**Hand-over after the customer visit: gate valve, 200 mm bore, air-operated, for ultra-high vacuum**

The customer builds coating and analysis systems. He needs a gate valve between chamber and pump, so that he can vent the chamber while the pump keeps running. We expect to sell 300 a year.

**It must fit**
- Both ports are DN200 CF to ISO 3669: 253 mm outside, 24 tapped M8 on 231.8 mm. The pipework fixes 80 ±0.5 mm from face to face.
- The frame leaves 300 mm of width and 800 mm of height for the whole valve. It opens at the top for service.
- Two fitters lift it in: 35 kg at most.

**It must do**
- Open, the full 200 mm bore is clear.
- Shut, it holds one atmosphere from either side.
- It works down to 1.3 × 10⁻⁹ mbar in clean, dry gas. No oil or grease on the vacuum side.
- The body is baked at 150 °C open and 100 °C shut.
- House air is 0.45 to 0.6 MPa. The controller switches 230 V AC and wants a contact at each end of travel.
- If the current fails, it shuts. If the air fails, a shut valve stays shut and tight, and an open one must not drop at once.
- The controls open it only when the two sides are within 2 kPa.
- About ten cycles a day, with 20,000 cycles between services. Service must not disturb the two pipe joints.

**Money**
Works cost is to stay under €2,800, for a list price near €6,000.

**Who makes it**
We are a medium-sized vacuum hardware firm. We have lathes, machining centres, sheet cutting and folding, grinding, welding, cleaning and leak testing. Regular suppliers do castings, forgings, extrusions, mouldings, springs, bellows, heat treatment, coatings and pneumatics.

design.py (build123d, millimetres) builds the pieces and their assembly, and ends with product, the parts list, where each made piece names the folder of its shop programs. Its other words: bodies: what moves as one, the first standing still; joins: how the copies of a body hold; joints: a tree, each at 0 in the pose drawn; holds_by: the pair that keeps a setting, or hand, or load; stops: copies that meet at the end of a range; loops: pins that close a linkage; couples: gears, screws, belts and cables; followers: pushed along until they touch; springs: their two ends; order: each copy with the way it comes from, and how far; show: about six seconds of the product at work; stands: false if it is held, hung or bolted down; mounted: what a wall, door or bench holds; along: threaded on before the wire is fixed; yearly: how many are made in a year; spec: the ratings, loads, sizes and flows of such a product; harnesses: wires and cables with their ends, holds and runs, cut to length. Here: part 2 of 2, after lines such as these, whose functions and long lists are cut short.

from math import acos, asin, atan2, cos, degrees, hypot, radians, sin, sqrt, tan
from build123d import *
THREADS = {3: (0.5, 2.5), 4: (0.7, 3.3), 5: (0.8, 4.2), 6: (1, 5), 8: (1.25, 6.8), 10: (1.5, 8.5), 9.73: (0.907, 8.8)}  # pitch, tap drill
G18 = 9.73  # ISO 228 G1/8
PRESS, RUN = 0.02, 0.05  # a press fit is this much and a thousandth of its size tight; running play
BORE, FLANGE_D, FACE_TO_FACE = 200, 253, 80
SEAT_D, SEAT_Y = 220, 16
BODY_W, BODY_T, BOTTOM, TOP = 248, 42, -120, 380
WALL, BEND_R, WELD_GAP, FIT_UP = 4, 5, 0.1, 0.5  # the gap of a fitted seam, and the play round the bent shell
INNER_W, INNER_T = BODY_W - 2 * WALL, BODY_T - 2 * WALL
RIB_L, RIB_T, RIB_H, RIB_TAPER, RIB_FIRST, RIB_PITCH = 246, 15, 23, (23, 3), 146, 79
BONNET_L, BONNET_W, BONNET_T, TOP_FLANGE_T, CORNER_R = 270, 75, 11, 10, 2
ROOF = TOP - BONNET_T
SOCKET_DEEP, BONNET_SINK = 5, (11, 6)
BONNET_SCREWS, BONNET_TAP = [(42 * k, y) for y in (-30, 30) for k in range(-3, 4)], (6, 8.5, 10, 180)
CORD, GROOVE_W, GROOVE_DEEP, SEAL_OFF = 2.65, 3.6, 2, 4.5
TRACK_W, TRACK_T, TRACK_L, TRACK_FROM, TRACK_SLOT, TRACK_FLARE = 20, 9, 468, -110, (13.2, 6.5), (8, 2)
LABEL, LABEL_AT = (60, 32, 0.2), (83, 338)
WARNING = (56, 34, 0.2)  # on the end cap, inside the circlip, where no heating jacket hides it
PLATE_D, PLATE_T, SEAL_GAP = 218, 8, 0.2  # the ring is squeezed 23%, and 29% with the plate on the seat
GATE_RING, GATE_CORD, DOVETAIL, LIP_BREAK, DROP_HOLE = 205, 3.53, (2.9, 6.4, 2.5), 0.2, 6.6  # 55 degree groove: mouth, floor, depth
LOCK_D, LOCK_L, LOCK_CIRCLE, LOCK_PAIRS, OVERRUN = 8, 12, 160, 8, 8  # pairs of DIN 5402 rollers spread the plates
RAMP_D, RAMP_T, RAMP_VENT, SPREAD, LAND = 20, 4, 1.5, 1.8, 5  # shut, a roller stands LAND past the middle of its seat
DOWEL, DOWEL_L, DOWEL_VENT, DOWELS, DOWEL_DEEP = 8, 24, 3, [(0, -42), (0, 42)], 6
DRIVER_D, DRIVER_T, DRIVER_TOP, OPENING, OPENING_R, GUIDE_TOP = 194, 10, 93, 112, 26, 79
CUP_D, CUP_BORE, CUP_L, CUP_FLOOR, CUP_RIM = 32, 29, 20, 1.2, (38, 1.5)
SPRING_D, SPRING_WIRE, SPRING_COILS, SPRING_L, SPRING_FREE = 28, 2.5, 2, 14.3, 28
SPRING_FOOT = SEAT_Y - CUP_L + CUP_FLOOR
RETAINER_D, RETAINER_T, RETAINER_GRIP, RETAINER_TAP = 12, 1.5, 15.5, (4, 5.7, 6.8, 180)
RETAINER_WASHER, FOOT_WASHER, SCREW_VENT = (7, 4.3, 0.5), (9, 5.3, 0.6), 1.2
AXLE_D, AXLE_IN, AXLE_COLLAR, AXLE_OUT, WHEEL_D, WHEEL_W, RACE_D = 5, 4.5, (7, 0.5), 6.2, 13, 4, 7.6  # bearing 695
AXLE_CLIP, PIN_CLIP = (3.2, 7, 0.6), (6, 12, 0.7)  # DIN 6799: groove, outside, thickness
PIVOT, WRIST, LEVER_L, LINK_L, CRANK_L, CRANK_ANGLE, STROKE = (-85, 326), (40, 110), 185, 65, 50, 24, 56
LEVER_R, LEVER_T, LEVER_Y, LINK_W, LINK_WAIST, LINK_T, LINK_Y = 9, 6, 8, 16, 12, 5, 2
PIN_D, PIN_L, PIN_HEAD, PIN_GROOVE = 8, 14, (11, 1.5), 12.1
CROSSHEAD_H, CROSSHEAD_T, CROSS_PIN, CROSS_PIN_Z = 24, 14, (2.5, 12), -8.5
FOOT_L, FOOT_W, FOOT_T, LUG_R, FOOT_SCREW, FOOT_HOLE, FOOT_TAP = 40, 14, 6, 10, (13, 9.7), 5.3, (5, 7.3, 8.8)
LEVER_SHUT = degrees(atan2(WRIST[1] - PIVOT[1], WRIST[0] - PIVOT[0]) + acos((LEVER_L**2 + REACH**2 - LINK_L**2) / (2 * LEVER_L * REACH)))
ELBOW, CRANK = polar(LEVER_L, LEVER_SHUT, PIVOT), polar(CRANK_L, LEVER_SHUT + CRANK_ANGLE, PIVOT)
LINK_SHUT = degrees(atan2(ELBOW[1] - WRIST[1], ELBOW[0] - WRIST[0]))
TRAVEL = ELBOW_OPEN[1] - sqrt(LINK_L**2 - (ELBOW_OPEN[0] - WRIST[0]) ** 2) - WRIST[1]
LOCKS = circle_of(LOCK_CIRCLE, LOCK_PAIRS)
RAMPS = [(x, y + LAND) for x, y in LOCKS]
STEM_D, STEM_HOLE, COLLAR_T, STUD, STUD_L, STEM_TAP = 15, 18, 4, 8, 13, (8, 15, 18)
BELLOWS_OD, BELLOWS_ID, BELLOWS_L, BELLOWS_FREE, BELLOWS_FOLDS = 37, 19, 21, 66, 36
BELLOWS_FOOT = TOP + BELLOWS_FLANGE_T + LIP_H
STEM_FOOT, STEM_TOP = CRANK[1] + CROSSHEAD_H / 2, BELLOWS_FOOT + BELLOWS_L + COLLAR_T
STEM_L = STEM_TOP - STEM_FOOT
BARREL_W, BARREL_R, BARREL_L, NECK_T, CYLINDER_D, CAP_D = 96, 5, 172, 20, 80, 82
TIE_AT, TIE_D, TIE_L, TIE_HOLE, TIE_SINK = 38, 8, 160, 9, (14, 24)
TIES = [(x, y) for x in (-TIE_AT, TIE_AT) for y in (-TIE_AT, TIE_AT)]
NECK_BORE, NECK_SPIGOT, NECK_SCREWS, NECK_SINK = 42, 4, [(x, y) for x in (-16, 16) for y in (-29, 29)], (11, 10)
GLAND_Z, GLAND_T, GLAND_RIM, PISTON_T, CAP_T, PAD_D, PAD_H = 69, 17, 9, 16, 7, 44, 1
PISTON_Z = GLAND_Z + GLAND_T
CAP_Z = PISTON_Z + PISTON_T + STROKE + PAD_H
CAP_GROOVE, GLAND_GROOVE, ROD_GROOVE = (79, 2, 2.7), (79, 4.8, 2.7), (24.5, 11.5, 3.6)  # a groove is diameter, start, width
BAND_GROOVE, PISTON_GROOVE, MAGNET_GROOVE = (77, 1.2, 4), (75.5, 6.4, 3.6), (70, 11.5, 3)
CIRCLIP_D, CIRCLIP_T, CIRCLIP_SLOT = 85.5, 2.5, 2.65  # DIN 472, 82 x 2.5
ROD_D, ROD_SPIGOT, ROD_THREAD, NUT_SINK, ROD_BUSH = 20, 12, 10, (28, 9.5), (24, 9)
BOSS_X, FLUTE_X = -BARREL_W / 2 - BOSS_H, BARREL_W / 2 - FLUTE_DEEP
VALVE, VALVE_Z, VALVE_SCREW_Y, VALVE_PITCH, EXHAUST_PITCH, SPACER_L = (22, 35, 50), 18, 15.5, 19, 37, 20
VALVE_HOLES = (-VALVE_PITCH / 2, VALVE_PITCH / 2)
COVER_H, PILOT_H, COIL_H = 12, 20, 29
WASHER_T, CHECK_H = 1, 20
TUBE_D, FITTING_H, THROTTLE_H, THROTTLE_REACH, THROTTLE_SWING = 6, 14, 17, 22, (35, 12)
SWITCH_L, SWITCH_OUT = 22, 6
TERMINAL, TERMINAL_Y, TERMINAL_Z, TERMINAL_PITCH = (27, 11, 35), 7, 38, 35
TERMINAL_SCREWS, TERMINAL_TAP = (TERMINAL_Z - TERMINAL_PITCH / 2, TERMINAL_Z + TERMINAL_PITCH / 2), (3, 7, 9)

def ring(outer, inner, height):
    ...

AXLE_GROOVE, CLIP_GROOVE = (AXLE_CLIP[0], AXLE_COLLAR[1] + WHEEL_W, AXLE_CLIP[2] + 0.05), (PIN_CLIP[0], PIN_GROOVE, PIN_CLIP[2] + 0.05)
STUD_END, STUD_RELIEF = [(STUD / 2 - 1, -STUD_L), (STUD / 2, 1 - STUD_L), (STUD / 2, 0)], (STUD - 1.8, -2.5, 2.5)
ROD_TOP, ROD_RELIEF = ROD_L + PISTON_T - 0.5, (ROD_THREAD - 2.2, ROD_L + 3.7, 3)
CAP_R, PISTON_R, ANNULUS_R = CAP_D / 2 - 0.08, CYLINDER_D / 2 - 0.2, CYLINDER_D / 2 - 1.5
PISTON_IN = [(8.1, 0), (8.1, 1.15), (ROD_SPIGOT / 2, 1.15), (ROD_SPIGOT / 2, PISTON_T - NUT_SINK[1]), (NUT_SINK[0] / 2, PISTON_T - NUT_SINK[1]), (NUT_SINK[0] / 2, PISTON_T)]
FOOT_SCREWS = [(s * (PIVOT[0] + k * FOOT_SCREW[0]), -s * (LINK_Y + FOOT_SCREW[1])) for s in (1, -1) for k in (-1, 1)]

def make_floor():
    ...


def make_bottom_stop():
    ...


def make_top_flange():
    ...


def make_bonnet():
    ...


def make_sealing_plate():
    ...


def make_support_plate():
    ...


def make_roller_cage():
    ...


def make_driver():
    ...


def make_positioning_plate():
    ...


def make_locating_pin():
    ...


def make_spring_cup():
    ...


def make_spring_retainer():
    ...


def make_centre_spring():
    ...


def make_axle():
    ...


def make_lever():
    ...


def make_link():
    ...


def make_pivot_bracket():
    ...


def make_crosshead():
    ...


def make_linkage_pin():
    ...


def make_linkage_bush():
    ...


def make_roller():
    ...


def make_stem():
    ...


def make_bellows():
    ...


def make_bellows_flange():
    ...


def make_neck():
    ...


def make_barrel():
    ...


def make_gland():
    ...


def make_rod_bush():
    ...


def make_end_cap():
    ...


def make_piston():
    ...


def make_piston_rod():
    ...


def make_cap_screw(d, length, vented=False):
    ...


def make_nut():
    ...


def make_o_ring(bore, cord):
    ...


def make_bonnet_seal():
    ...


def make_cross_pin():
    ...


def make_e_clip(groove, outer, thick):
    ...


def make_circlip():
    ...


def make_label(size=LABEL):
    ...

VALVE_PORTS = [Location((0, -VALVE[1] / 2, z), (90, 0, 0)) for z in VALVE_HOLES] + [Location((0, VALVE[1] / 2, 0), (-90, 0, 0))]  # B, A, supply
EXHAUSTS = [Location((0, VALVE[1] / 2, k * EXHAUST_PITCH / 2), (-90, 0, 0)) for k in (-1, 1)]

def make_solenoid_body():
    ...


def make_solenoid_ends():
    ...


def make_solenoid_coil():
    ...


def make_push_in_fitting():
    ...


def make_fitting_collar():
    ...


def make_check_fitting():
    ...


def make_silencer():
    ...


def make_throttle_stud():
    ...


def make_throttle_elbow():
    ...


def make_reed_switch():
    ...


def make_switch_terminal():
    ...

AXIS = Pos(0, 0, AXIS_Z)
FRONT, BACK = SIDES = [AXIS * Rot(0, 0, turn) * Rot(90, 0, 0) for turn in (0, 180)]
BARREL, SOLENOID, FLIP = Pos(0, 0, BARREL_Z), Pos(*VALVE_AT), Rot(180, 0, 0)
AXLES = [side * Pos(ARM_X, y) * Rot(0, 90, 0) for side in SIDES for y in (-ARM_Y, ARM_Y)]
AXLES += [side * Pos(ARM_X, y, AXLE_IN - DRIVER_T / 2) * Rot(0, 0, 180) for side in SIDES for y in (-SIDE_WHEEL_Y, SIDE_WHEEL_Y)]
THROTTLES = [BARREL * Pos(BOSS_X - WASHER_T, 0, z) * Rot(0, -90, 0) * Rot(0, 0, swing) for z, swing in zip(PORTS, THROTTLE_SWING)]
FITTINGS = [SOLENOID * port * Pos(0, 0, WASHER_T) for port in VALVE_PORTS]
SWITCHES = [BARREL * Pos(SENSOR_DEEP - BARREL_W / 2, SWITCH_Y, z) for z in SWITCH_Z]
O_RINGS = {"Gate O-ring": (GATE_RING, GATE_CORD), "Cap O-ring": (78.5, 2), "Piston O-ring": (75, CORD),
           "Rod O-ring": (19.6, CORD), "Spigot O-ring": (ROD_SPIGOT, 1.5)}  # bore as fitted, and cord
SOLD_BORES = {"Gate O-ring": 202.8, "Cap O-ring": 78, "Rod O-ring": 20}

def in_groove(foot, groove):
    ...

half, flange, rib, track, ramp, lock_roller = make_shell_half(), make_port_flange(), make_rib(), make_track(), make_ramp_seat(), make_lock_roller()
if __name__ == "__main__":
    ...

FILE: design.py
    pin, bush, pin_clip, screw_m6 = make_linkage_pin(), make_linkage_bush(), make_e_clip(*PIN_CLIP), make_cap_screw(6, 10)
    seals = {name: make_o_ring(*size) for name, size in O_RINGS.items()}
    pins = [side * place for side in SIDES for place in [*(Pos(*at, LEVER_Y + LEVER_T) * FLIP for at in (PIVOT, CRANK, ELBOW)), Pos(*WRIST, -DRIVER_T / 2)]]
    bushes = [side * place for side in SIDES for place in [*(Pos(*at, LINK_Y + LINK_T) * FLIP for at in (PIVOT, ELBOW)), Pos(*WRIST, LINK_Y)]]
    assembly = Compound(children=[
        *[side * half for side in SIDES],  # Shell half
        *[side * Pos(0, 0, SEAT_Y) * flange for side in SIDES],  # Port flange
        *[side * Pos(0, RIB_FIRST + k * RIB_PITCH + RIB_T / 2, BODY_T / 2) * Rot(90, 0, 0) * rib for side in SIDES for k in range(3)],  # Rib
        *[side * Pos(-INNER_W / 2, TRACK_FROM + TRACK_L / 2) * Rot(0, 90, 90) * track for side in SIDES],  # Track
        AXIS * Pos(0, 0, BOTTOM) * make_floor(),  # Floor-1
        AXIS * Pos(0, 0, BOTTOM + WALL) * make_bottom_stop(),  # Bottom stop-1
        AXIS * Pos(0, 0, ROOF - TOP_FLANGE_T) * make_top_flange(),  # Top flange-1
        FRONT * Pos(*LABEL_AT, BODY_T / 2) * make_label(),  # Label-1
        AXIS * Pos(0, 0, ROOF - GROOVE_DEEP / 2) * make_bonnet_seal(),  # Bonnet O-ring-1
        AXIS * Pos(0, 0, ROOF) * make_bonnet(),  # Bonnet-1
        *[AXIS * Pos(x, y, ROOF - TOP_FLANGE_T + BONNET_SINK[1]) * FLIP * screw_m6 for x, y in BONNET_SCREWS],  # Bonnet screw
        FRONT * Pos(0, 0, LOCK_D) * make_sealing_plate(),  # Sealing plate-1
        FRONT * Pos(0, 0, SEAT_Y - (DOVETAIL[2] + SEAL_GAP) / 2) * seals["Gate O-ring"],  # Gate O-ring-1
        BACK * Pos(0, 0, LOCK_D) * make_support_plate(),  # Support plate-1
        *[side * Pos(x, y, LOCK_D + RAMP_T) * FLIP * ramp for side in SIDES for x, y in RAMPS],  # Ramp seat
        *[side * Pos(x, y, LOCK_D / 2) * Rot(0, 90, 0) * lock_roller for side in SIDES for x, y in LOCKS],  # Lock roller
        FRONT * make_driver(),  # Driver-1
        *[FRONT * Pos(x, y) * make_roller_cage() for x, y in LOCKS],  # Roller cage
        FRONT * make_positioning_plate(),  # Positioning plate-1
        *[FRONT * Pos(x, y) * make_locating_pin() for x, y in DOWELS],  # Locating pin
        BACK * Pos(0, 0, SEAT_Y - CUP_L) * make_spring_cup(),  # Spring cup-1
        BACK * Pos(0, 0, SPRING_FOOT) * make_centre_spring(),  # Centre spring-1
        BACK * Pos(0, 0, -LOCK_D) * make_spring_retainer(),  # Spring retainer-1
        BACK * Pos(0, 0, RETAINER_GRIP - LOCK_D) * ring(*RETAINER_WASHER),  # Retainer washer-1
        BACK * Pos(0, 0, RETAINER_GRIP + RETAINER_WASHER[2] - LOCK_D) * make_cap_screw(4, 20, vented=True),  # Retainer screw-1
        *[place * make_axle() for place in AXLES],  # Axle
        *[place * Pos(0, 0, AXLE_COLLAR[1]) * ring(RACE_D, AXLE_D, WHEEL_W) for place in AXLES],  # Bearing inner ring
        *[place * Pos(0, 0, AXLE_COLLAR[1]) * ring(WHEEL_D, RACE_D + 0.1, WHEEL_W) for place in AXLES],  # Bearing outer ring
        *[place * Pos(0, 0, AXLE_GROOVE[1]) * make_e_clip(*AXLE_CLIP) for place in AXLES],  # Axle clip
        *[side * Pos(*PIVOT, LINK_Y) * make_pivot_bracket() for side in SIDES],  # Pivot bracket
        *[AXIS * Pos(x, y, ROOF - FOOT_T) * FLIP * ring(*FOOT_WASHER) for x, y in FOOT_SCREWS],  # Bracket washer
        *[AXIS * Pos(x, y, ROOF - FOOT_T - FOOT_WASHER[2]) * FLIP * make_cap_screw(5, 12, vented=True) for x, y in FOOT_SCREWS],  # Bracket screw
        *[side * Pos(*PIVOT, LEVER_Y) * Rot(0, 0, LEVER_SHUT) * make_lever() for side in SIDES],  # Lever
        *[side * Pos(*WRIST, LINK_Y) * Rot(0, 0, LINK_SHUT) * make_link() for side in SIDES],  # Link
        *[place * pin for place in pins],  # Linkage pin
        *[place * Pos(0, 0, PIN_GROOVE) * pin_clip for place in pins],  # Pin clip
        *[place * bush for place in bushes],  # Linkage bush
        *[side * Pos(*CRANK, LINK_Y + 0.1) * make_roller() for side in SIDES],  # Roller
        FRONT * Pos(0, CRANK[1]) * make_crosshead(),  # Crosshead-1
        FRONT * Pos(0, STEM_FOOT + CROSS_PIN_Z) * make_cross_pin(),  # Cross pin-1
        AXIS * Pos(0, 0, STEM_FOOT) * make_stem(),  # Stem-1
        AXIS * Pos(0, 0, BELLOWS_FOOT) * make_bellows(),  # Bellows-1
        AXIS * Pos(0, 0, TOP) * make_bellows_flange(),  # Bellows flange-1
        AXIS * Pos(0, 0, TOP) * make_neck(),  # Neck-1
        *[BARREL * Pos(x, y, -NECK_SINK[1]) * make_cap_screw(6, 20) for x, y in NECK_SCREWS],  # Neck screw
        BARREL * make_barrel(),  # Barrel-1
        *[BARREL * Pos(x, y, BARREL_L - TIE_SINK[1]) * make_cap_screw(TIE_D, TIE_L) for x, y in TIES],  # Barrel screw
        BARREL * Pos(0, 0, GLAND_Z) * make_gland(),  # Gland-1
        BARREL * Pos(0, 0, GLAND_Z) * make_rod_bush(),  # Rod bush-1
        in_groove(GLAND_Z, ROD_GROOVE) * seals["Rod O-ring"],  # Rod O-ring-1
        BARREL * Pos(0, 0, CAP_Z) * make_end_cap(),  # End cap-1
        BARREL * Pos(0, 0, CAP_Z + CAP_T) * make_label(WARNING),  # Warning label-1
        *[in_groove(*at) * seals["Cap O-ring"] for at in ((GLAND_Z, GLAND_GROOVE), (CAP_Z, CAP_GROOVE))],  # Cap O-ring
        *[BARREL * Pos(0, 0, z) * make_circlip() for z in (GLAND_Z - CIRCLIP_T, CAP_Z + CAP_T)],  # Circlip
        AXIS * Pos(0, 0, STEM_TOP) * make_piston_rod(),  # Piston rod-1
        BARREL * Pos(0, 0, PISTON_Z) * make_piston(),  # Piston-1
        BARREL * Pos(0, 0, PISTON_Z + PISTON_IN[1][1] / 2) * seals["Spigot O-ring"],  # Spigot O-ring-1
        in_groove(PISTON_Z, PISTON_GROOVE) * seals["Piston O-ring"],  # Piston O-ring-1
        BARREL * Pos(0, 0, PISTON_Z + BAND_GROOVE[1]) * ring(CYLINDER_D - 2 * RUN, *BAND_GROOVE[::2]),  # Wear band-1
        BARREL * Pos(0, 0, PISTON_Z + MAGNET_GROOVE[1]) * ring(2 * ANNULUS_R, *MAGNET_GROOVE[::2]),  # Piston magnet-1
        BARREL * Pos(0, 0, PISTON_Z + PISTON_T - NUT_SINK[1]) * make_nut(),  # Piston nut-1
        SOLENOID * make_solenoid_body(),  # Solenoid valve body-1
        SOLENOID * make_solenoid_ends(),  # Solenoid valve ends-1
        SOLENOID * Pos(0, 0, VALVE[2] / 2 + PILOT_H) * make_solenoid_coil(),  # Solenoid valve coil-1
        *[BARREL * Pos(FLUTE_X, VALVE_SCREW_Y, VALVE_Z + z) * Rot(0, 90, 0) * ring(8, 4.3, SPACER_L) for z in VALVE_HOLES],  # Spacer
        *[BARREL * Pos(FLUTE_X + SPACER_L + VALVE[0], VALVE_SCREW_Y, VALVE_Z + z) * Rot(0, 90, 0) * make_cap_screw(4, 50) for z in VALVE_HOLES],  # Solenoid screw
        *[place * FLIP * ring(13, 9.8, WASHER_T) for place in FITTINGS + THROTTLES],  # Sealing washer
        *[place * make_push_in_fitting() for place in FITTINGS[:2]],  # Push-in fitting
        *[place * Pos(0, 0, FITTING_H) * make_fitting_collar() for place in FITTINGS[:2]],  # Fitting collar
        FITTINGS[2] * make_check_fitting(),  # Check fitting-1
        *[SOLENOID * port * make_silencer() for port in EXHAUSTS],  # Silencer
        *[place * make_throttle_stud() for place in THROTTLES],  # Throttle stud
        *[place * make_throttle_elbow() for place in THROTTLES],  # Throttle elbow
        *[place * make_reed_switch() for place in SWITCHES],  # Reed switch
        BARREL * Pos(BOSS_X, TERMINAL_Y, TERMINAL_Z) * Rot(0, -90, 0) * make_switch_terminal(),  # Terminal block-1
        *[BARREL * Pos(BOSS_X - 3, TERMINAL_Y, z) * Rot(0, -90, 0) * make_cap_screw(3, 8) for z in TERMINAL_SCREWS],  # Terminal screw
    ])


def each(name, *numbers):
    return [f"{name}-{k}" for k in numbers]


def every(name, count, first=1):
    return each(name, *range(first, first + count))


def put(copies, way=None, travel=40):
    step = {"put": [copies] if isinstance(copies, str) else copies}
    return {**step, "from": way, "travel": travel} if way else step


def group(name, *steps):
    return {"group": name, "steps": list(steps)}


def spot(place, *at):
    return list((place * Pos(*at)).position)


def heading(place, *way):
    return list((place * Pos(*way)).position - place.position)


def thread(male, d, start, end):
    return {"male": male, "d": d, "pitch": THREADS[d][0], "from": start, "to": end}


def made(material, finish, *names):
    return {name: {"folder": name.lower().replace(" ", "_"), "material": material, "finish": finish} for name in names}


def bought(name, material="stainless steel 304", finish="stainless", **more):
    return {"bought": name, "material": material, "finish": finish, **more}


RIGHT, LEFT, REAR, FORE, ABOVE, BELOW = [1, 0, 0], [-1, 0, 0], [0, 1, 0], [0, -1, 0], [0, 0, 1], [0, 0, -1]
SOLENOID_NAME, THROTTLE_NAME, FITTING_NAME = "pneumatic solenoid valve 5/2, G1/8, 22 wide, 230 V AC 3.5 W, with plug", "one-way throttle elbow G1/8, 6 mm tube, 10 bar", "short push-in fitting G1/8, 6 mm tube, 10 bar"
G18_STUD = [thread(True, G18, [0, 0, 0], [0, 0, -6.5])]
PIECES = {
    **made("stainless steel 304L", "stainless", "Shell half", "Port flange", "Rib", "Track", "Floor", "Bottom stop", "Top flange", "Bonnet", "Stem", "Bellows flange"),
    **made("stainless steel 304", "stainless", "Sealing plate", "Support plate", "Driver", "Spring cup", "Centre spring",
           "Spring retainer", "Axle", "Pivot bracket", "Lever", "Link", "Crosshead", "Piston rod"),
    **made("stainless steel 440C", "stainless", "Ramp seat", "Linkage pin"),
    **made("stainless steel 316L", "stainless", "Bellows"),
    **made("phosphor bronze", "bronze", "Linkage bush", "Roller", "Rod bush", "Locating pin", "Roller cage", "Positioning plate"),
    **made("aluminium 6061-T6", "aluminium", "Neck", "Barrel", "Gland", "End cap", "Piston"),
    **{name: bought(f"ORING {SOLD_BORES.get(name, bore)}x{cord}", "rubber FKM", "black rubber") for name, (bore, cord) in O_RINGS.items()},
    "Bonnet O-ring": bought("O-ring 175 x 2.65, FKM, laid in an oblong groove", "rubber FKM", "black rubber", grams=6),
    "Label": bought("self-adhesive foil label 60 x 32", "PET", "white plastic", grams=0.5),
    "Warning label": bought("self-adhesive foil label 56 x 34, printed: hands in the bore only with the gate shut and both air and current cut off", "PET", "white plastic", grams=0.5),
    "Bonnet screw": bought("ISO4762 M6x10"), "Neck screw": bought("ISO4762 M6x20"), "Barrel screw": bought(f"ISO4762 M{TIE_D}x{TIE_L}"), "Solenoid screw": bought("ISO4762 M4x50"),
    "Terminal screw": bought("ISO4762 M3x8"), "Piston nut": bought("ISO4032 M10"),
    **{name: bought(f"vented cap screw for vacuum M{d} x {length}, bored {SCREW_VENT}, silver-plated", grams=3, threads=[thread(True, d, [0, 0, 0], [0, 0, -length])])
       for name, d, length in (("Bracket screw", 5, 12), ("Retainer screw", 4, 20))},
    "Cross pin": bought("slotted spring pin ISO 8752 2.5 x 12, stainless", "stainless spring steel 301", grams=0.3, flexible=True),
    "Bracket washer": bought("ribbed lock washer S5, 5.3 x 9 x 0.6", "stainless spring steel 301", grams=0.2),
    "Retainer washer": bought("ribbed lock washer S4, 4.3 x 7 x 0.5", "stainless spring steel 301", grams=0.1),
    "Axle clip": bought("DIN6799 3.2", "stainless spring steel 301"), "Pin clip": bought("DIN6799 6", "stainless spring steel 301"),
    "Lock roller": bought(f"cylindrical bearing roller DIN 5402 {LOCK_D} x {LOCK_L}, hardened and ground, 58 HRC", "stainless steel 440C", grams=4.6),
    **{f"Bearing {name} ring": bought("ball bearing 695, 5 x 13 x 4, open, dry-film lubricated for vacuum", "stainless steel 440C", grams=grams) for name, grams in (("inner", 0.7), ("outer", 1.6))},
    "Circlip": bought("bore circlip DIN 472 82 x 2.5", "spring steel", "blackened steel", grams=27, flexible=True),
    "Wear band": bought("split piston guide ring 80 x 77 x 4", "PTFE", "brown plastic", grams=3, flexible=True),
    "Piston magnet": bought("slit rubber-bonded NdFeB magnet ring 77 x 70 x 3", "rubber NBR", "black rubber", grams=13),
    "Solenoid valve body": bought(SOLENOID_NAME, "aluminium", "aluminium", grams=90, threads=[thread(False, G18, spot(p, 0, 0, 0), spot(p, 0, 0, -9)) for p in VALVE_PORTS + EXHAUSTS]),
    "Solenoid valve ends": bought(SOLENOID_NAME, "PA6", "black plastic", grams=20),
    "Solenoid valve coil": bought(SOLENOID_NAME, "PA6 over copper", "black plastic", grams=83),  # the user wires fused live, neutral and earth to its plug
    "Spacer": bought(f"aluminium round spacer M4 x {SPACER_L}, plain, outside 8", "aluminium", "aluminium", grams=2),
    "Push-in fitting": bought(FITTING_NAME, "brass", "nickel", grams=11, threads=G18_STUD),
    "Fitting collar": bought(FITTING_NAME, "POM", "black plastic", grams=0.3),
    "Check fitting": bought("push-in fitting with non-return valve G1/8, 6 mm tube, flow from tube to thread, 10 bar", "brass", "nickel", grams=16, threads=G18_STUD),
    "Sealing washer": bought("sealing ring G1/8, 9.8 x 13 x 1", "PA6", "white plastic", grams=0.1),
    "Silencer": bought("sintered exhaust silencer G1/8", "brass", "brass", grams=9, threads=G18_STUD),
    "Throttle stud": bought(THROTTLE_NAME, "brass", "nickel", grams=24, threads=G18_STUD),  # needle and lock nut are drawn as set
    "Throttle elbow": bought(THROTTLE_NAME, "PBT", "black plastic", grams=4),
    "Reed switch": bought("two-wire reed switch for a 4 mm round groove, with clamp screw and lead, 100 mA", "PA6", "black plastic", grams=2),
    "Terminal block": bought("four-pole plug-in terminal block with latch and mounting feet, 250 V 6 A", "PA6", "white plastic", grams=14),
}
PIECES["Crosshead"]["threads"] = [thread(False, STUD, [0, CROSSHEAD_H / 2, 0], [0, -CROSSHEAD_H / 2, 0])]
PIECES["Piston rod"]["threads"] = [thread(True, STUD, [0, 0, STUD_RELIEF[1]], [0, 0, -STUD_L]), thread(True, ROD_THREAD, [0, 0, sum(ROD_RELIEF[1:])], [0, 0, ROD_TOP])]
PIECES["Stem"]["threads"] = [PIECES["Piston rod"]["threads"][0], thread(False, STUD, [0, 0, STEM_L], [0, 0, STEM_L - STEM_TAP[1]])]
ARMS = [(1, FRONT, FORE, LEFT), (2, BACK, REAR, RIGHT)]  # number, side, outward, the way its clips come from

AIR_TUBES = {
    "name": "Air tubes",
    "ends": {**{f"valve {n}": {"on": f"Fitting collar-{n}", "by": "fitting", "at": spot(place, 0, 0, FITTING_H), "out": FORE} for n, place in enumerate(FITTINGS[:2], 1)},
             **{f"port {n}": {"on": f"Throttle elbow-{n}", "by": "fitting", "at": spot(place, -THROTTLE_REACH, 0, THROTTLE_H), "out": heading(place, -1, 0, 0)} for n, place in enumerate(THROTTLES, 1)}},
    "holds": {name: {"at": spot(BARREL, *at), "along": [-10, 2.5, 3.5]} for name, at in (("tie in", (-19, -65, 17)), ("tie out", (-29, -62.5, 20.5)))},
    "runs": [["valve 1", 124, spot(BARREL, 31, -70, 6), "tie in"], ["valve 2", 124, spot(BARREL, 31, -70, 14), "tie in"], {"via": ["tie in", 11, "tie out"], "cover": "white ties"},
             ["tie out", 87, "port 1"], ["tie out", 142, spot(BARREL, -62, -40, 62), "port 2"]],
    # valve 1 is outlet B, fed at rest: it leads above the piston, so that the gate shuts without current
    "cables": [{"kind": "blue PU hose 6x4", "d": TUBE_D, "from": f"valve {3 - n}", "to": f"port {n}"} for n in (1, 2)],
}
SWITCH_LEADS = {
    "name": "Switch leads",
    "ends": {**{f"switch {n}": {"on": f"Reed switch-{n}", "by": "lead", "at": spot(place, -SWITCH_OUT, 0, 4 - SWITCH_L / 2), "out": LEFT} for n, place in enumerate(SWITCHES, 1)},
             **{f"poles {n}": {"on": "Terminal block-1", "by": "screw", "at": spot(BARREL, BOSS_X - 10 - 9 * n, TERMINAL_Y, TERMINAL_Z + TERMINAL[0] / 2), "out": ABOVE, "row": LEFT, "pitch": 4.5} for n in (1, 2)}},
    "runs": [["switch 1", 200, *(spot(BARREL, *at) for at in ((-80, 24, 112), (-94, 24, 153), (-112, 21, 140), (-89, 19, 106), (-78, 16, 80))), "poles 1"],
             ["switch 2", 160, *(spot(BARREL, *at) for at in ((-102, 17, 151), (-114, 15, 136), (-88, 15, 110), (-85, 15, 80))), "poles 2"]],
    "cables": [{"kind": "grey 2x0.14 cable", "d": 2.8, "from": f"switch {n}", "to": f"poles {n}", "cores": [[f"{signal}_A", "1", "1", "brown", 0.1], [f"{signal}_B", "2", "2", "blue", 0.1]]}
               for n, signal in ((1, "SHUT"), (2, "OPEN"))],
}


def arm_steps(n, side, out, clip_way):
    pivot, crank, elbow, _ = range(4 * n - 3, 4 * n + 1)
    inward = [-v for v in out]
    return [group(f"link {n}", put(f"Link-{n}"), put(f"Linkage bush-{3 * n - 1}", out), put(f"Linkage bush-{3 * n}", inward)),
            group(f"arm {n}", put(f"Lever-{n}"), put(each("Linkage pin", pivot, crank, elbow), out), put(f"Roller-{n}", inward), put(f"@link {n}", inward),
                  put(each("Pin clip", crank, elbow), clip_way, 15)),
            group(f"bracket {n}", put(f"Pivot bracket-{n}"), put(f"Linkage bush-{3 * n - 2}", out))]


IN_VACUUM = {  # the bodies that move in the vacuum
    **{f"lever {n}": [f"Lever-{n}", *every("Linkage pin", 3, 4 * n - 3), *every("Pin clip", 3, 4 * n - 3), f"Roller-{n}"] for n in (1, 2)},  # the roller turns on its pin
    **{f"link {n}": [f"Link-{n}", *every("Linkage bush", 2, 3 * n - 1)] for n in (1, 2)},
    # the lock rollers roll loose in their cages
    "driver": ["Driver-1", *every("Lock roller", 16), *every("Roller cage", 8), *every("Axle", 8), *every("Bearing inner ring", 8), *every("Axle clip", 8), *each("Linkage pin", 4, 8), *each("Pin clip", 4, 8)],
    **{f"wheel {n}": [f"Bearing outer ring-{n}"] for n in range(1, 9)},
    "positioner": ["Positioning plate-1", *every("Locating pin", 2)],
    "sealing plate": ["Sealing plate-1", "Gate O-ring-1", *every("Ramp seat", 8), "Spring retainer-1", "Retainer washer-1", "Retainer screw-1"],
    "support plate": ["Support plate-1", *every("Ramp seat", 8, 9), "Spring cup-1", "Centre spring-1"],
}

product = {
    "name": "Pneumatic UHV gate valve DN200 CF",
    "yearly": 300,
    "pieces": PIECES,
    "bodies": {
        "body": ["Shell half-1"],
        "stem": ["Stem-1", "Crosshead-1", "Cross pin-1", "Piston rod-1", "Piston-1", "Piston nut-1", "Piston O-ring-1", "Spigot O-ring-1", "Wear band-1", "Piston magnet-1"],
        **IN_VACUUM,
    },
    "joins": [
        # the long seams are plasma-welded right through, with argon inside, and inspected while the shell is empty; the others are TIG seams
        ["Shell half-1", "Shell half-2", "weld"], ["Bottom stop-1", "Floor-1", "weld"],
        *[[copy, f"Shell half-{n}", "weld"] for n in (1, 2) for copy in (f"Port flange-{n}", *every("Rib", 3, 3 * n - 2), "Floor-1", "Top flange-1")],
        *[[copy, f"Shell half-{n}", "weld"] for n in (1, 2) for copy in every("Track", 2)],  # at the end feet only, on a gauge that sets their plane and distance
        ["Bellows flange-1", "Bonnet-1", "weld"],  # with the stem's pin hole square to the bonnet
        ["Bellows-1", "Bellows flange-1", "weld"],  # by laser; its other end is welded likewise to the stem, which is another body
        ["Label-1", "Shell half-1", "glue"], ["Warning label-1", "End cap-1", "glue"],
        *[[copy, "Sealing plate-1", "press"] for copy in every("Ramp seat", 8)],  # seats and cages go in under a keyed punch that squares them
        *[[copy, "Support plate-1", "press"] for copy in every("Ramp seat", 8, 9)],
        *[[copy, "Positioning plate-1", "press"] for copy in every("Locating pin", 2)],
        *[[copy, "Driver-1", "press"] for copy in every("Axle", 8) + every("Roller cage", 8) + each("Linkage pin", 4, 8)],
        *[[copy, f"Lever-{n}", "press"] for n in (1, 2) for copy in every("Linkage pin", 3, 4 * n - 3)],
        *[[copy, f"Link-{n}", "press"] for n in (1, 2) for copy in every("Linkage bush", 2, 3 * n - 1)],
        *[[f"Linkage bush-{3 * n - 2}", f"Pivot bracket-{n}", "press"] for n in (1, 2)],
        ["Rod bush-1", "Gland-1", "press"], ["Cross pin-1", "Crosshead-1", "press"],
        ["Piston nut-1", "Piston rod-1", "glue"], ["Piston rod-1", "Stem-1", "glue"],  # thread locker, on the air side
        *[[copy, "Barrel-1", "clamp"] for copy in every("Reed switch", 2)],  # by the switch's own grub screw, which is not drawn
    ],
    "joints": [
        # air moves it; if the supply fails, the check fitting keeps in the air that holds it open, and shut, the rollers lie behind their crests
        {"name": "stroke", "type": "slide", "on": "body", "moves": "stem", "at": spot(BARREL, 0, 0, GLAND_Z), "axis": ABOVE, "range": [0, STROKE], "holds_by": "load"},
        *[{"name": f"pivot {n}", "type": "hinge", "on": "body", "moves": f"lever {n}", "at": spot(side, *PIVOT, LINK_Y + LINK_T / 2), "axis": out} for n, side, out, _ in ARMS],
        *[{"name": f"elbow {n}", "type": "hinge", "on": f"lever {n}", "moves": f"link {n}", "at": spot(side, *ELBOW, LINK_Y + LINK_T / 2), "axis": out} for n, side, out, _ in ARMS],
        {"name": "gate", "type": "slide", "on": "body", "moves": "driver", "at": spot(AXIS, 0, 0, 0), "axis": ABOVE, "range": [0, TRAVEL]},
        *[{"name": f"wheel {n}", "type": "hinge", "on": "driver", "moves": f"wheel {n}", "at": spot(place, 0, 0, AXLE_COLLAR[1] + WHEEL_W / 2), "axis": heading(place, 0, 0, 1)} for n, place in enumerate(AXLES, 1)],
        {"name": "overrun", "type": "slide", "on": "driver", "moves": "positioner", "at": spot(AXIS, 0, 0, 0), "axis": ABOVE, "range": [-OVERRUN, 0]},
        {"name": "unseal", "type": "slide", "on": "positioner", "moves": "sealing plate", "at": spot(FRONT, 0, 0, LOCK_D), "axis": REAR, "range": [-SEAL_GAP, SPREAD]},
        {"name": "unbrace", "type": "slide", "on": "positioner", "moves": "support plate", "at": spot(BACK, 0, 0, LOCK_D), "axis": FORE, "range": [0, SPREAD]},
    ],
    "loops": [
        *[{"type": "slot", "between": ["stem", f"lever {n}"], "at": spot(side, *CRANK, LINK_Y + LINK_T / 2), "axis": out, "along": RIGHT} for n, side, out, _ in ARMS],
        *[{"between": [f"link {n}", "driver"], "at": spot(side, *WRIST, LINK_Y + LINK_T / 2), "axis": out} for n, side, out, _ in ARMS],
    ],
    # a wheel has play in its track, and turns only while it bears; wheels 5 to 8 bear when the valve lies on its side
    "couples": [{"follows": f"wheel {n}", "drive": "gate", "between": [f"Bearing outer ring-{n}", f"Track-{track}"], "friction": True} for n, track in enumerate((2, 2, 1, 1), 1)],
    "followers": [
        {"joint": "overrun", "between": ["Positioning plate-1", "Bottom stop-1"], "toward": -1},
        {"joint": "unseal", "between": ["Ramp seat-1", "Lock roller-1"], "toward": 1},
        {"joint": "unbrace", "between": ["Ramp seat-9", "Lock roller-9"], "toward": 1},
    ],
    "stops": [
        {"joint": "stroke", "at": 0, "between": ["Piston-1", "Gland-1"]},
        {"joint": "stroke", "at": STROKE, "between": ["Piston-1", "End cap-1"]},
    ],
    "springs": [
        {"copy": "Centre spring-1", "from": ["support plate", spot(BACK, 0, 0, SPRING_FOOT)], "to": ["sealing plate", spot(BACK, 0, 0, SPRING_FOOT + SPRING_L)]},
        {"copy": "Bellows-1", "from": ["body", spot(AXIS, 0, 0, BELLOWS_FOOT)], "to": ["stem", spot(AXIS, 0, 0, BELLOWS_FOOT + BELLOWS_L)]},
    ],
    "order": [
        group("back half", put("Shell half-2"), put(["Port flange-2", *every("Rib", 3, 4)], REAR)),
        group("floor", put("Floor-1"), put("Bottom stop-1", ABOVE)),
        put("Shell half-1"), put(["Port flange-1", *every("Rib", 3)], FORE), put("@back half", REAR), put(every("Track", 2), ABOVE, 500),
        put("@floor", BELOW), put("Top flange-1", ABOVE), put("Label-1", FORE),
        group("bellows", put("Bellows flange-1"), put("Bellows-1", ABOVE), put("Stem-1", ABOVE, 130)),
        group("gland", put("Gland-1"), put("Rod O-ring-1", ABOVE), put("Rod bush-1", BELOW), put("Cap O-ring-1", BELOW)),
        group("barrel", put("Barrel-1"), put("@gland", BELOW, 100), put("Circlip-1", BELOW, 100)),
        group("piston", put("Piston rod-1"), *[put(copy, ABOVE) for copy in ("Spigot O-ring-1", "Piston-1", "Piston nut-1", "Wear band-1", "Piston O-ring-1", "Piston magnet-1")]),
        group("cap", put("End cap-1"), put("Cap O-ring-2", BELOW), put("Warning label-1", ABOVE)),
        group("driver", put("Driver-1"), put("Linkage pin-4", REAR), put("Linkage pin-8", FORE), put(every("Roller cage", 8), FORE),
              *[step for n, way, clip_way in ((1, RIGHT, FORE), (3, LEFT, REAR), (5, FORE, RIGHT), (7, REAR, LEFT))
                for step in (put(every("Axle", 2, n), way), put(every("Bearing inner ring", 2, n) + every("Bearing outer ring", 2, n), way), put(every("Axle clip", 2, n), clip_way))]),
        group("positioner", put("Positioning plate-1"), put(every("Locating pin", 2), REAR)),
        group("support", put("Support plate-1"), put(every("Ramp seat", 8, 9), FORE)),
        group("pack", put("Sealing plate-1"), put("Gate O-ring-1", FORE), put(every("Ramp seat", 8), REAR), put("@positioner", REAR), put("@driver", REAR),
              put(every("Lock roller", 8), REAR), put(every("Lock roller", 8, 9), REAR), put("@support", REAR),
              *[put(copy, REAR) for copy in ("Spring cup-1", "Centre spring-1", "Spring retainer-1", "Retainer washer-1", "Retainer screw-1")]),
        *[step for arm in ARMS for step in arm_steps(*arm)],
        group("mechanism", put("Bonnet-1"), put("@bellows", ABOVE, 100), put("Crosshead-1", BELOW), put("Cross pin-1", FORE),
              put("Neck-1", ABOVE, 140), put(every("Neck screw", 4), ABOVE), put("@barrel", ABOVE, 120), put(every("Barrel screw", 4), ABOVE, 200),
              put("@piston", ABOVE, 200), put("@cap", ABOVE), put("Circlip-2", ABOVE),  # a key screws in the rod, against a spanner on the stem's flats
              put("@bracket 1", BELOW), put("@bracket 2", BELOW), put(every("Bracket washer", 4), BELOW, 70), put(every("Bracket screw", 4), BELOW, 70),
              put("@arm 1", FORE, 60), put("Pin clip-1", LEFT, 60), put("@pack", REAR, 60), put("Pin clip-4", LEFT, 15),
              put("@arm 2", REAR, 60), put("Pin clip-5", RIGHT, 60), put("Pin clip-8", RIGHT, 15)),
        put("Bonnet O-ring-1", ABOVE), put("@mechanism", ABOVE, 500), put(every("Bonnet screw", 14), BELOW, 20),
        group("solenoid", put(["Solenoid valve body-1", "Solenoid valve ends-1", "Solenoid valve coil-1"]), put(every("Sealing washer", 2), FORE), put("Sealing washer-3", REAR),
              *[put([f"Push-in fitting-{n}", f"Fitting collar-{n}"], FORE) for n in (1, 2)], put("Check fitting-1", REAR), put(every("Silencer", 2), REAR)),
        put(every("Spacer", 2), RIGHT), put("@solenoid", RIGHT, 80), put(every("Solenoid screw", 2), RIGHT, 60),
        put("Terminal block-1", LEFT), put(every("Terminal screw", 2), LEFT, 50), put(every("Sealing washer", 2, 4), LEFT),
        *[put([f"Throttle stud-{n}", f"Throttle elbow-{n}"], LEFT, 60) for n in (1, 2)],
        put("Reed switch-1", ABOVE, 100), put("Reed switch-2", ABOVE),
    ],
    "harnesses": [AIR_TUBES, SWITCH_LEADS],
    "show": [{"move": {"stroke": STROKE}, "seconds": 2.7}, {"move": {"stroke": STROKE}, "seconds": 0.6}, {"move": {"stroke": 0}, "seconds": 2.7}],
    "stands": False,
    "mounted": every("Port flange", 2),
    "spec": {
        "mates": [[f"Port flange-{n}", "CF200 flange", spot(side, 0, 0, FACE_TO_FACE / 2), out] for n, side, out, _ in ARMS],
        "vacuum": [*every("Shell half", 2), *every("Port flange", 2), *every("Track", 2), "Floor-1", "Bottom stop-1", "Top flange-1", "Bonnet O-ring-1", "Bonnet-1", "Bellows flange-1", "Bellows-1",
                   "Stem-1", "Crosshead-1", "Cross pin-1", *every("Pivot bracket", 2), *each("Linkage bush", 1, 4), *every("Bracket screw", 4), *every("Bracket washer", 4), *sum(IN_VACUUM.values(), [])],
        "mbar": 1.3e-9, "range_c": [5, 40], "volts": 230, "watts": 3.5,
        "bake_c": 150,  # of the body, open; the actuator stays outside the heating jacket and must be kept under 60 C
        "work": [{"drive": "stroke", "by": "fluid", "out": "gate", "travel": 217, "rated": 2000}],
        "loads": [{"on": "Sealing plate-1", "newtons": 4100, "way": REAR}, {"in": "Barrel-1", "bar": 7}],  # 1.2 bar on the gate; the other way, the seat bears it
        "flows": [{"of": "air", "bar": 1.2, "in": spot(FRONT, 0, 0, 35), "out": spot(BACK, 0, 0, 35), "open": {"stroke": STROKE}, "shut": {"stroke": 0}, "bore": BORE}],
    },
}
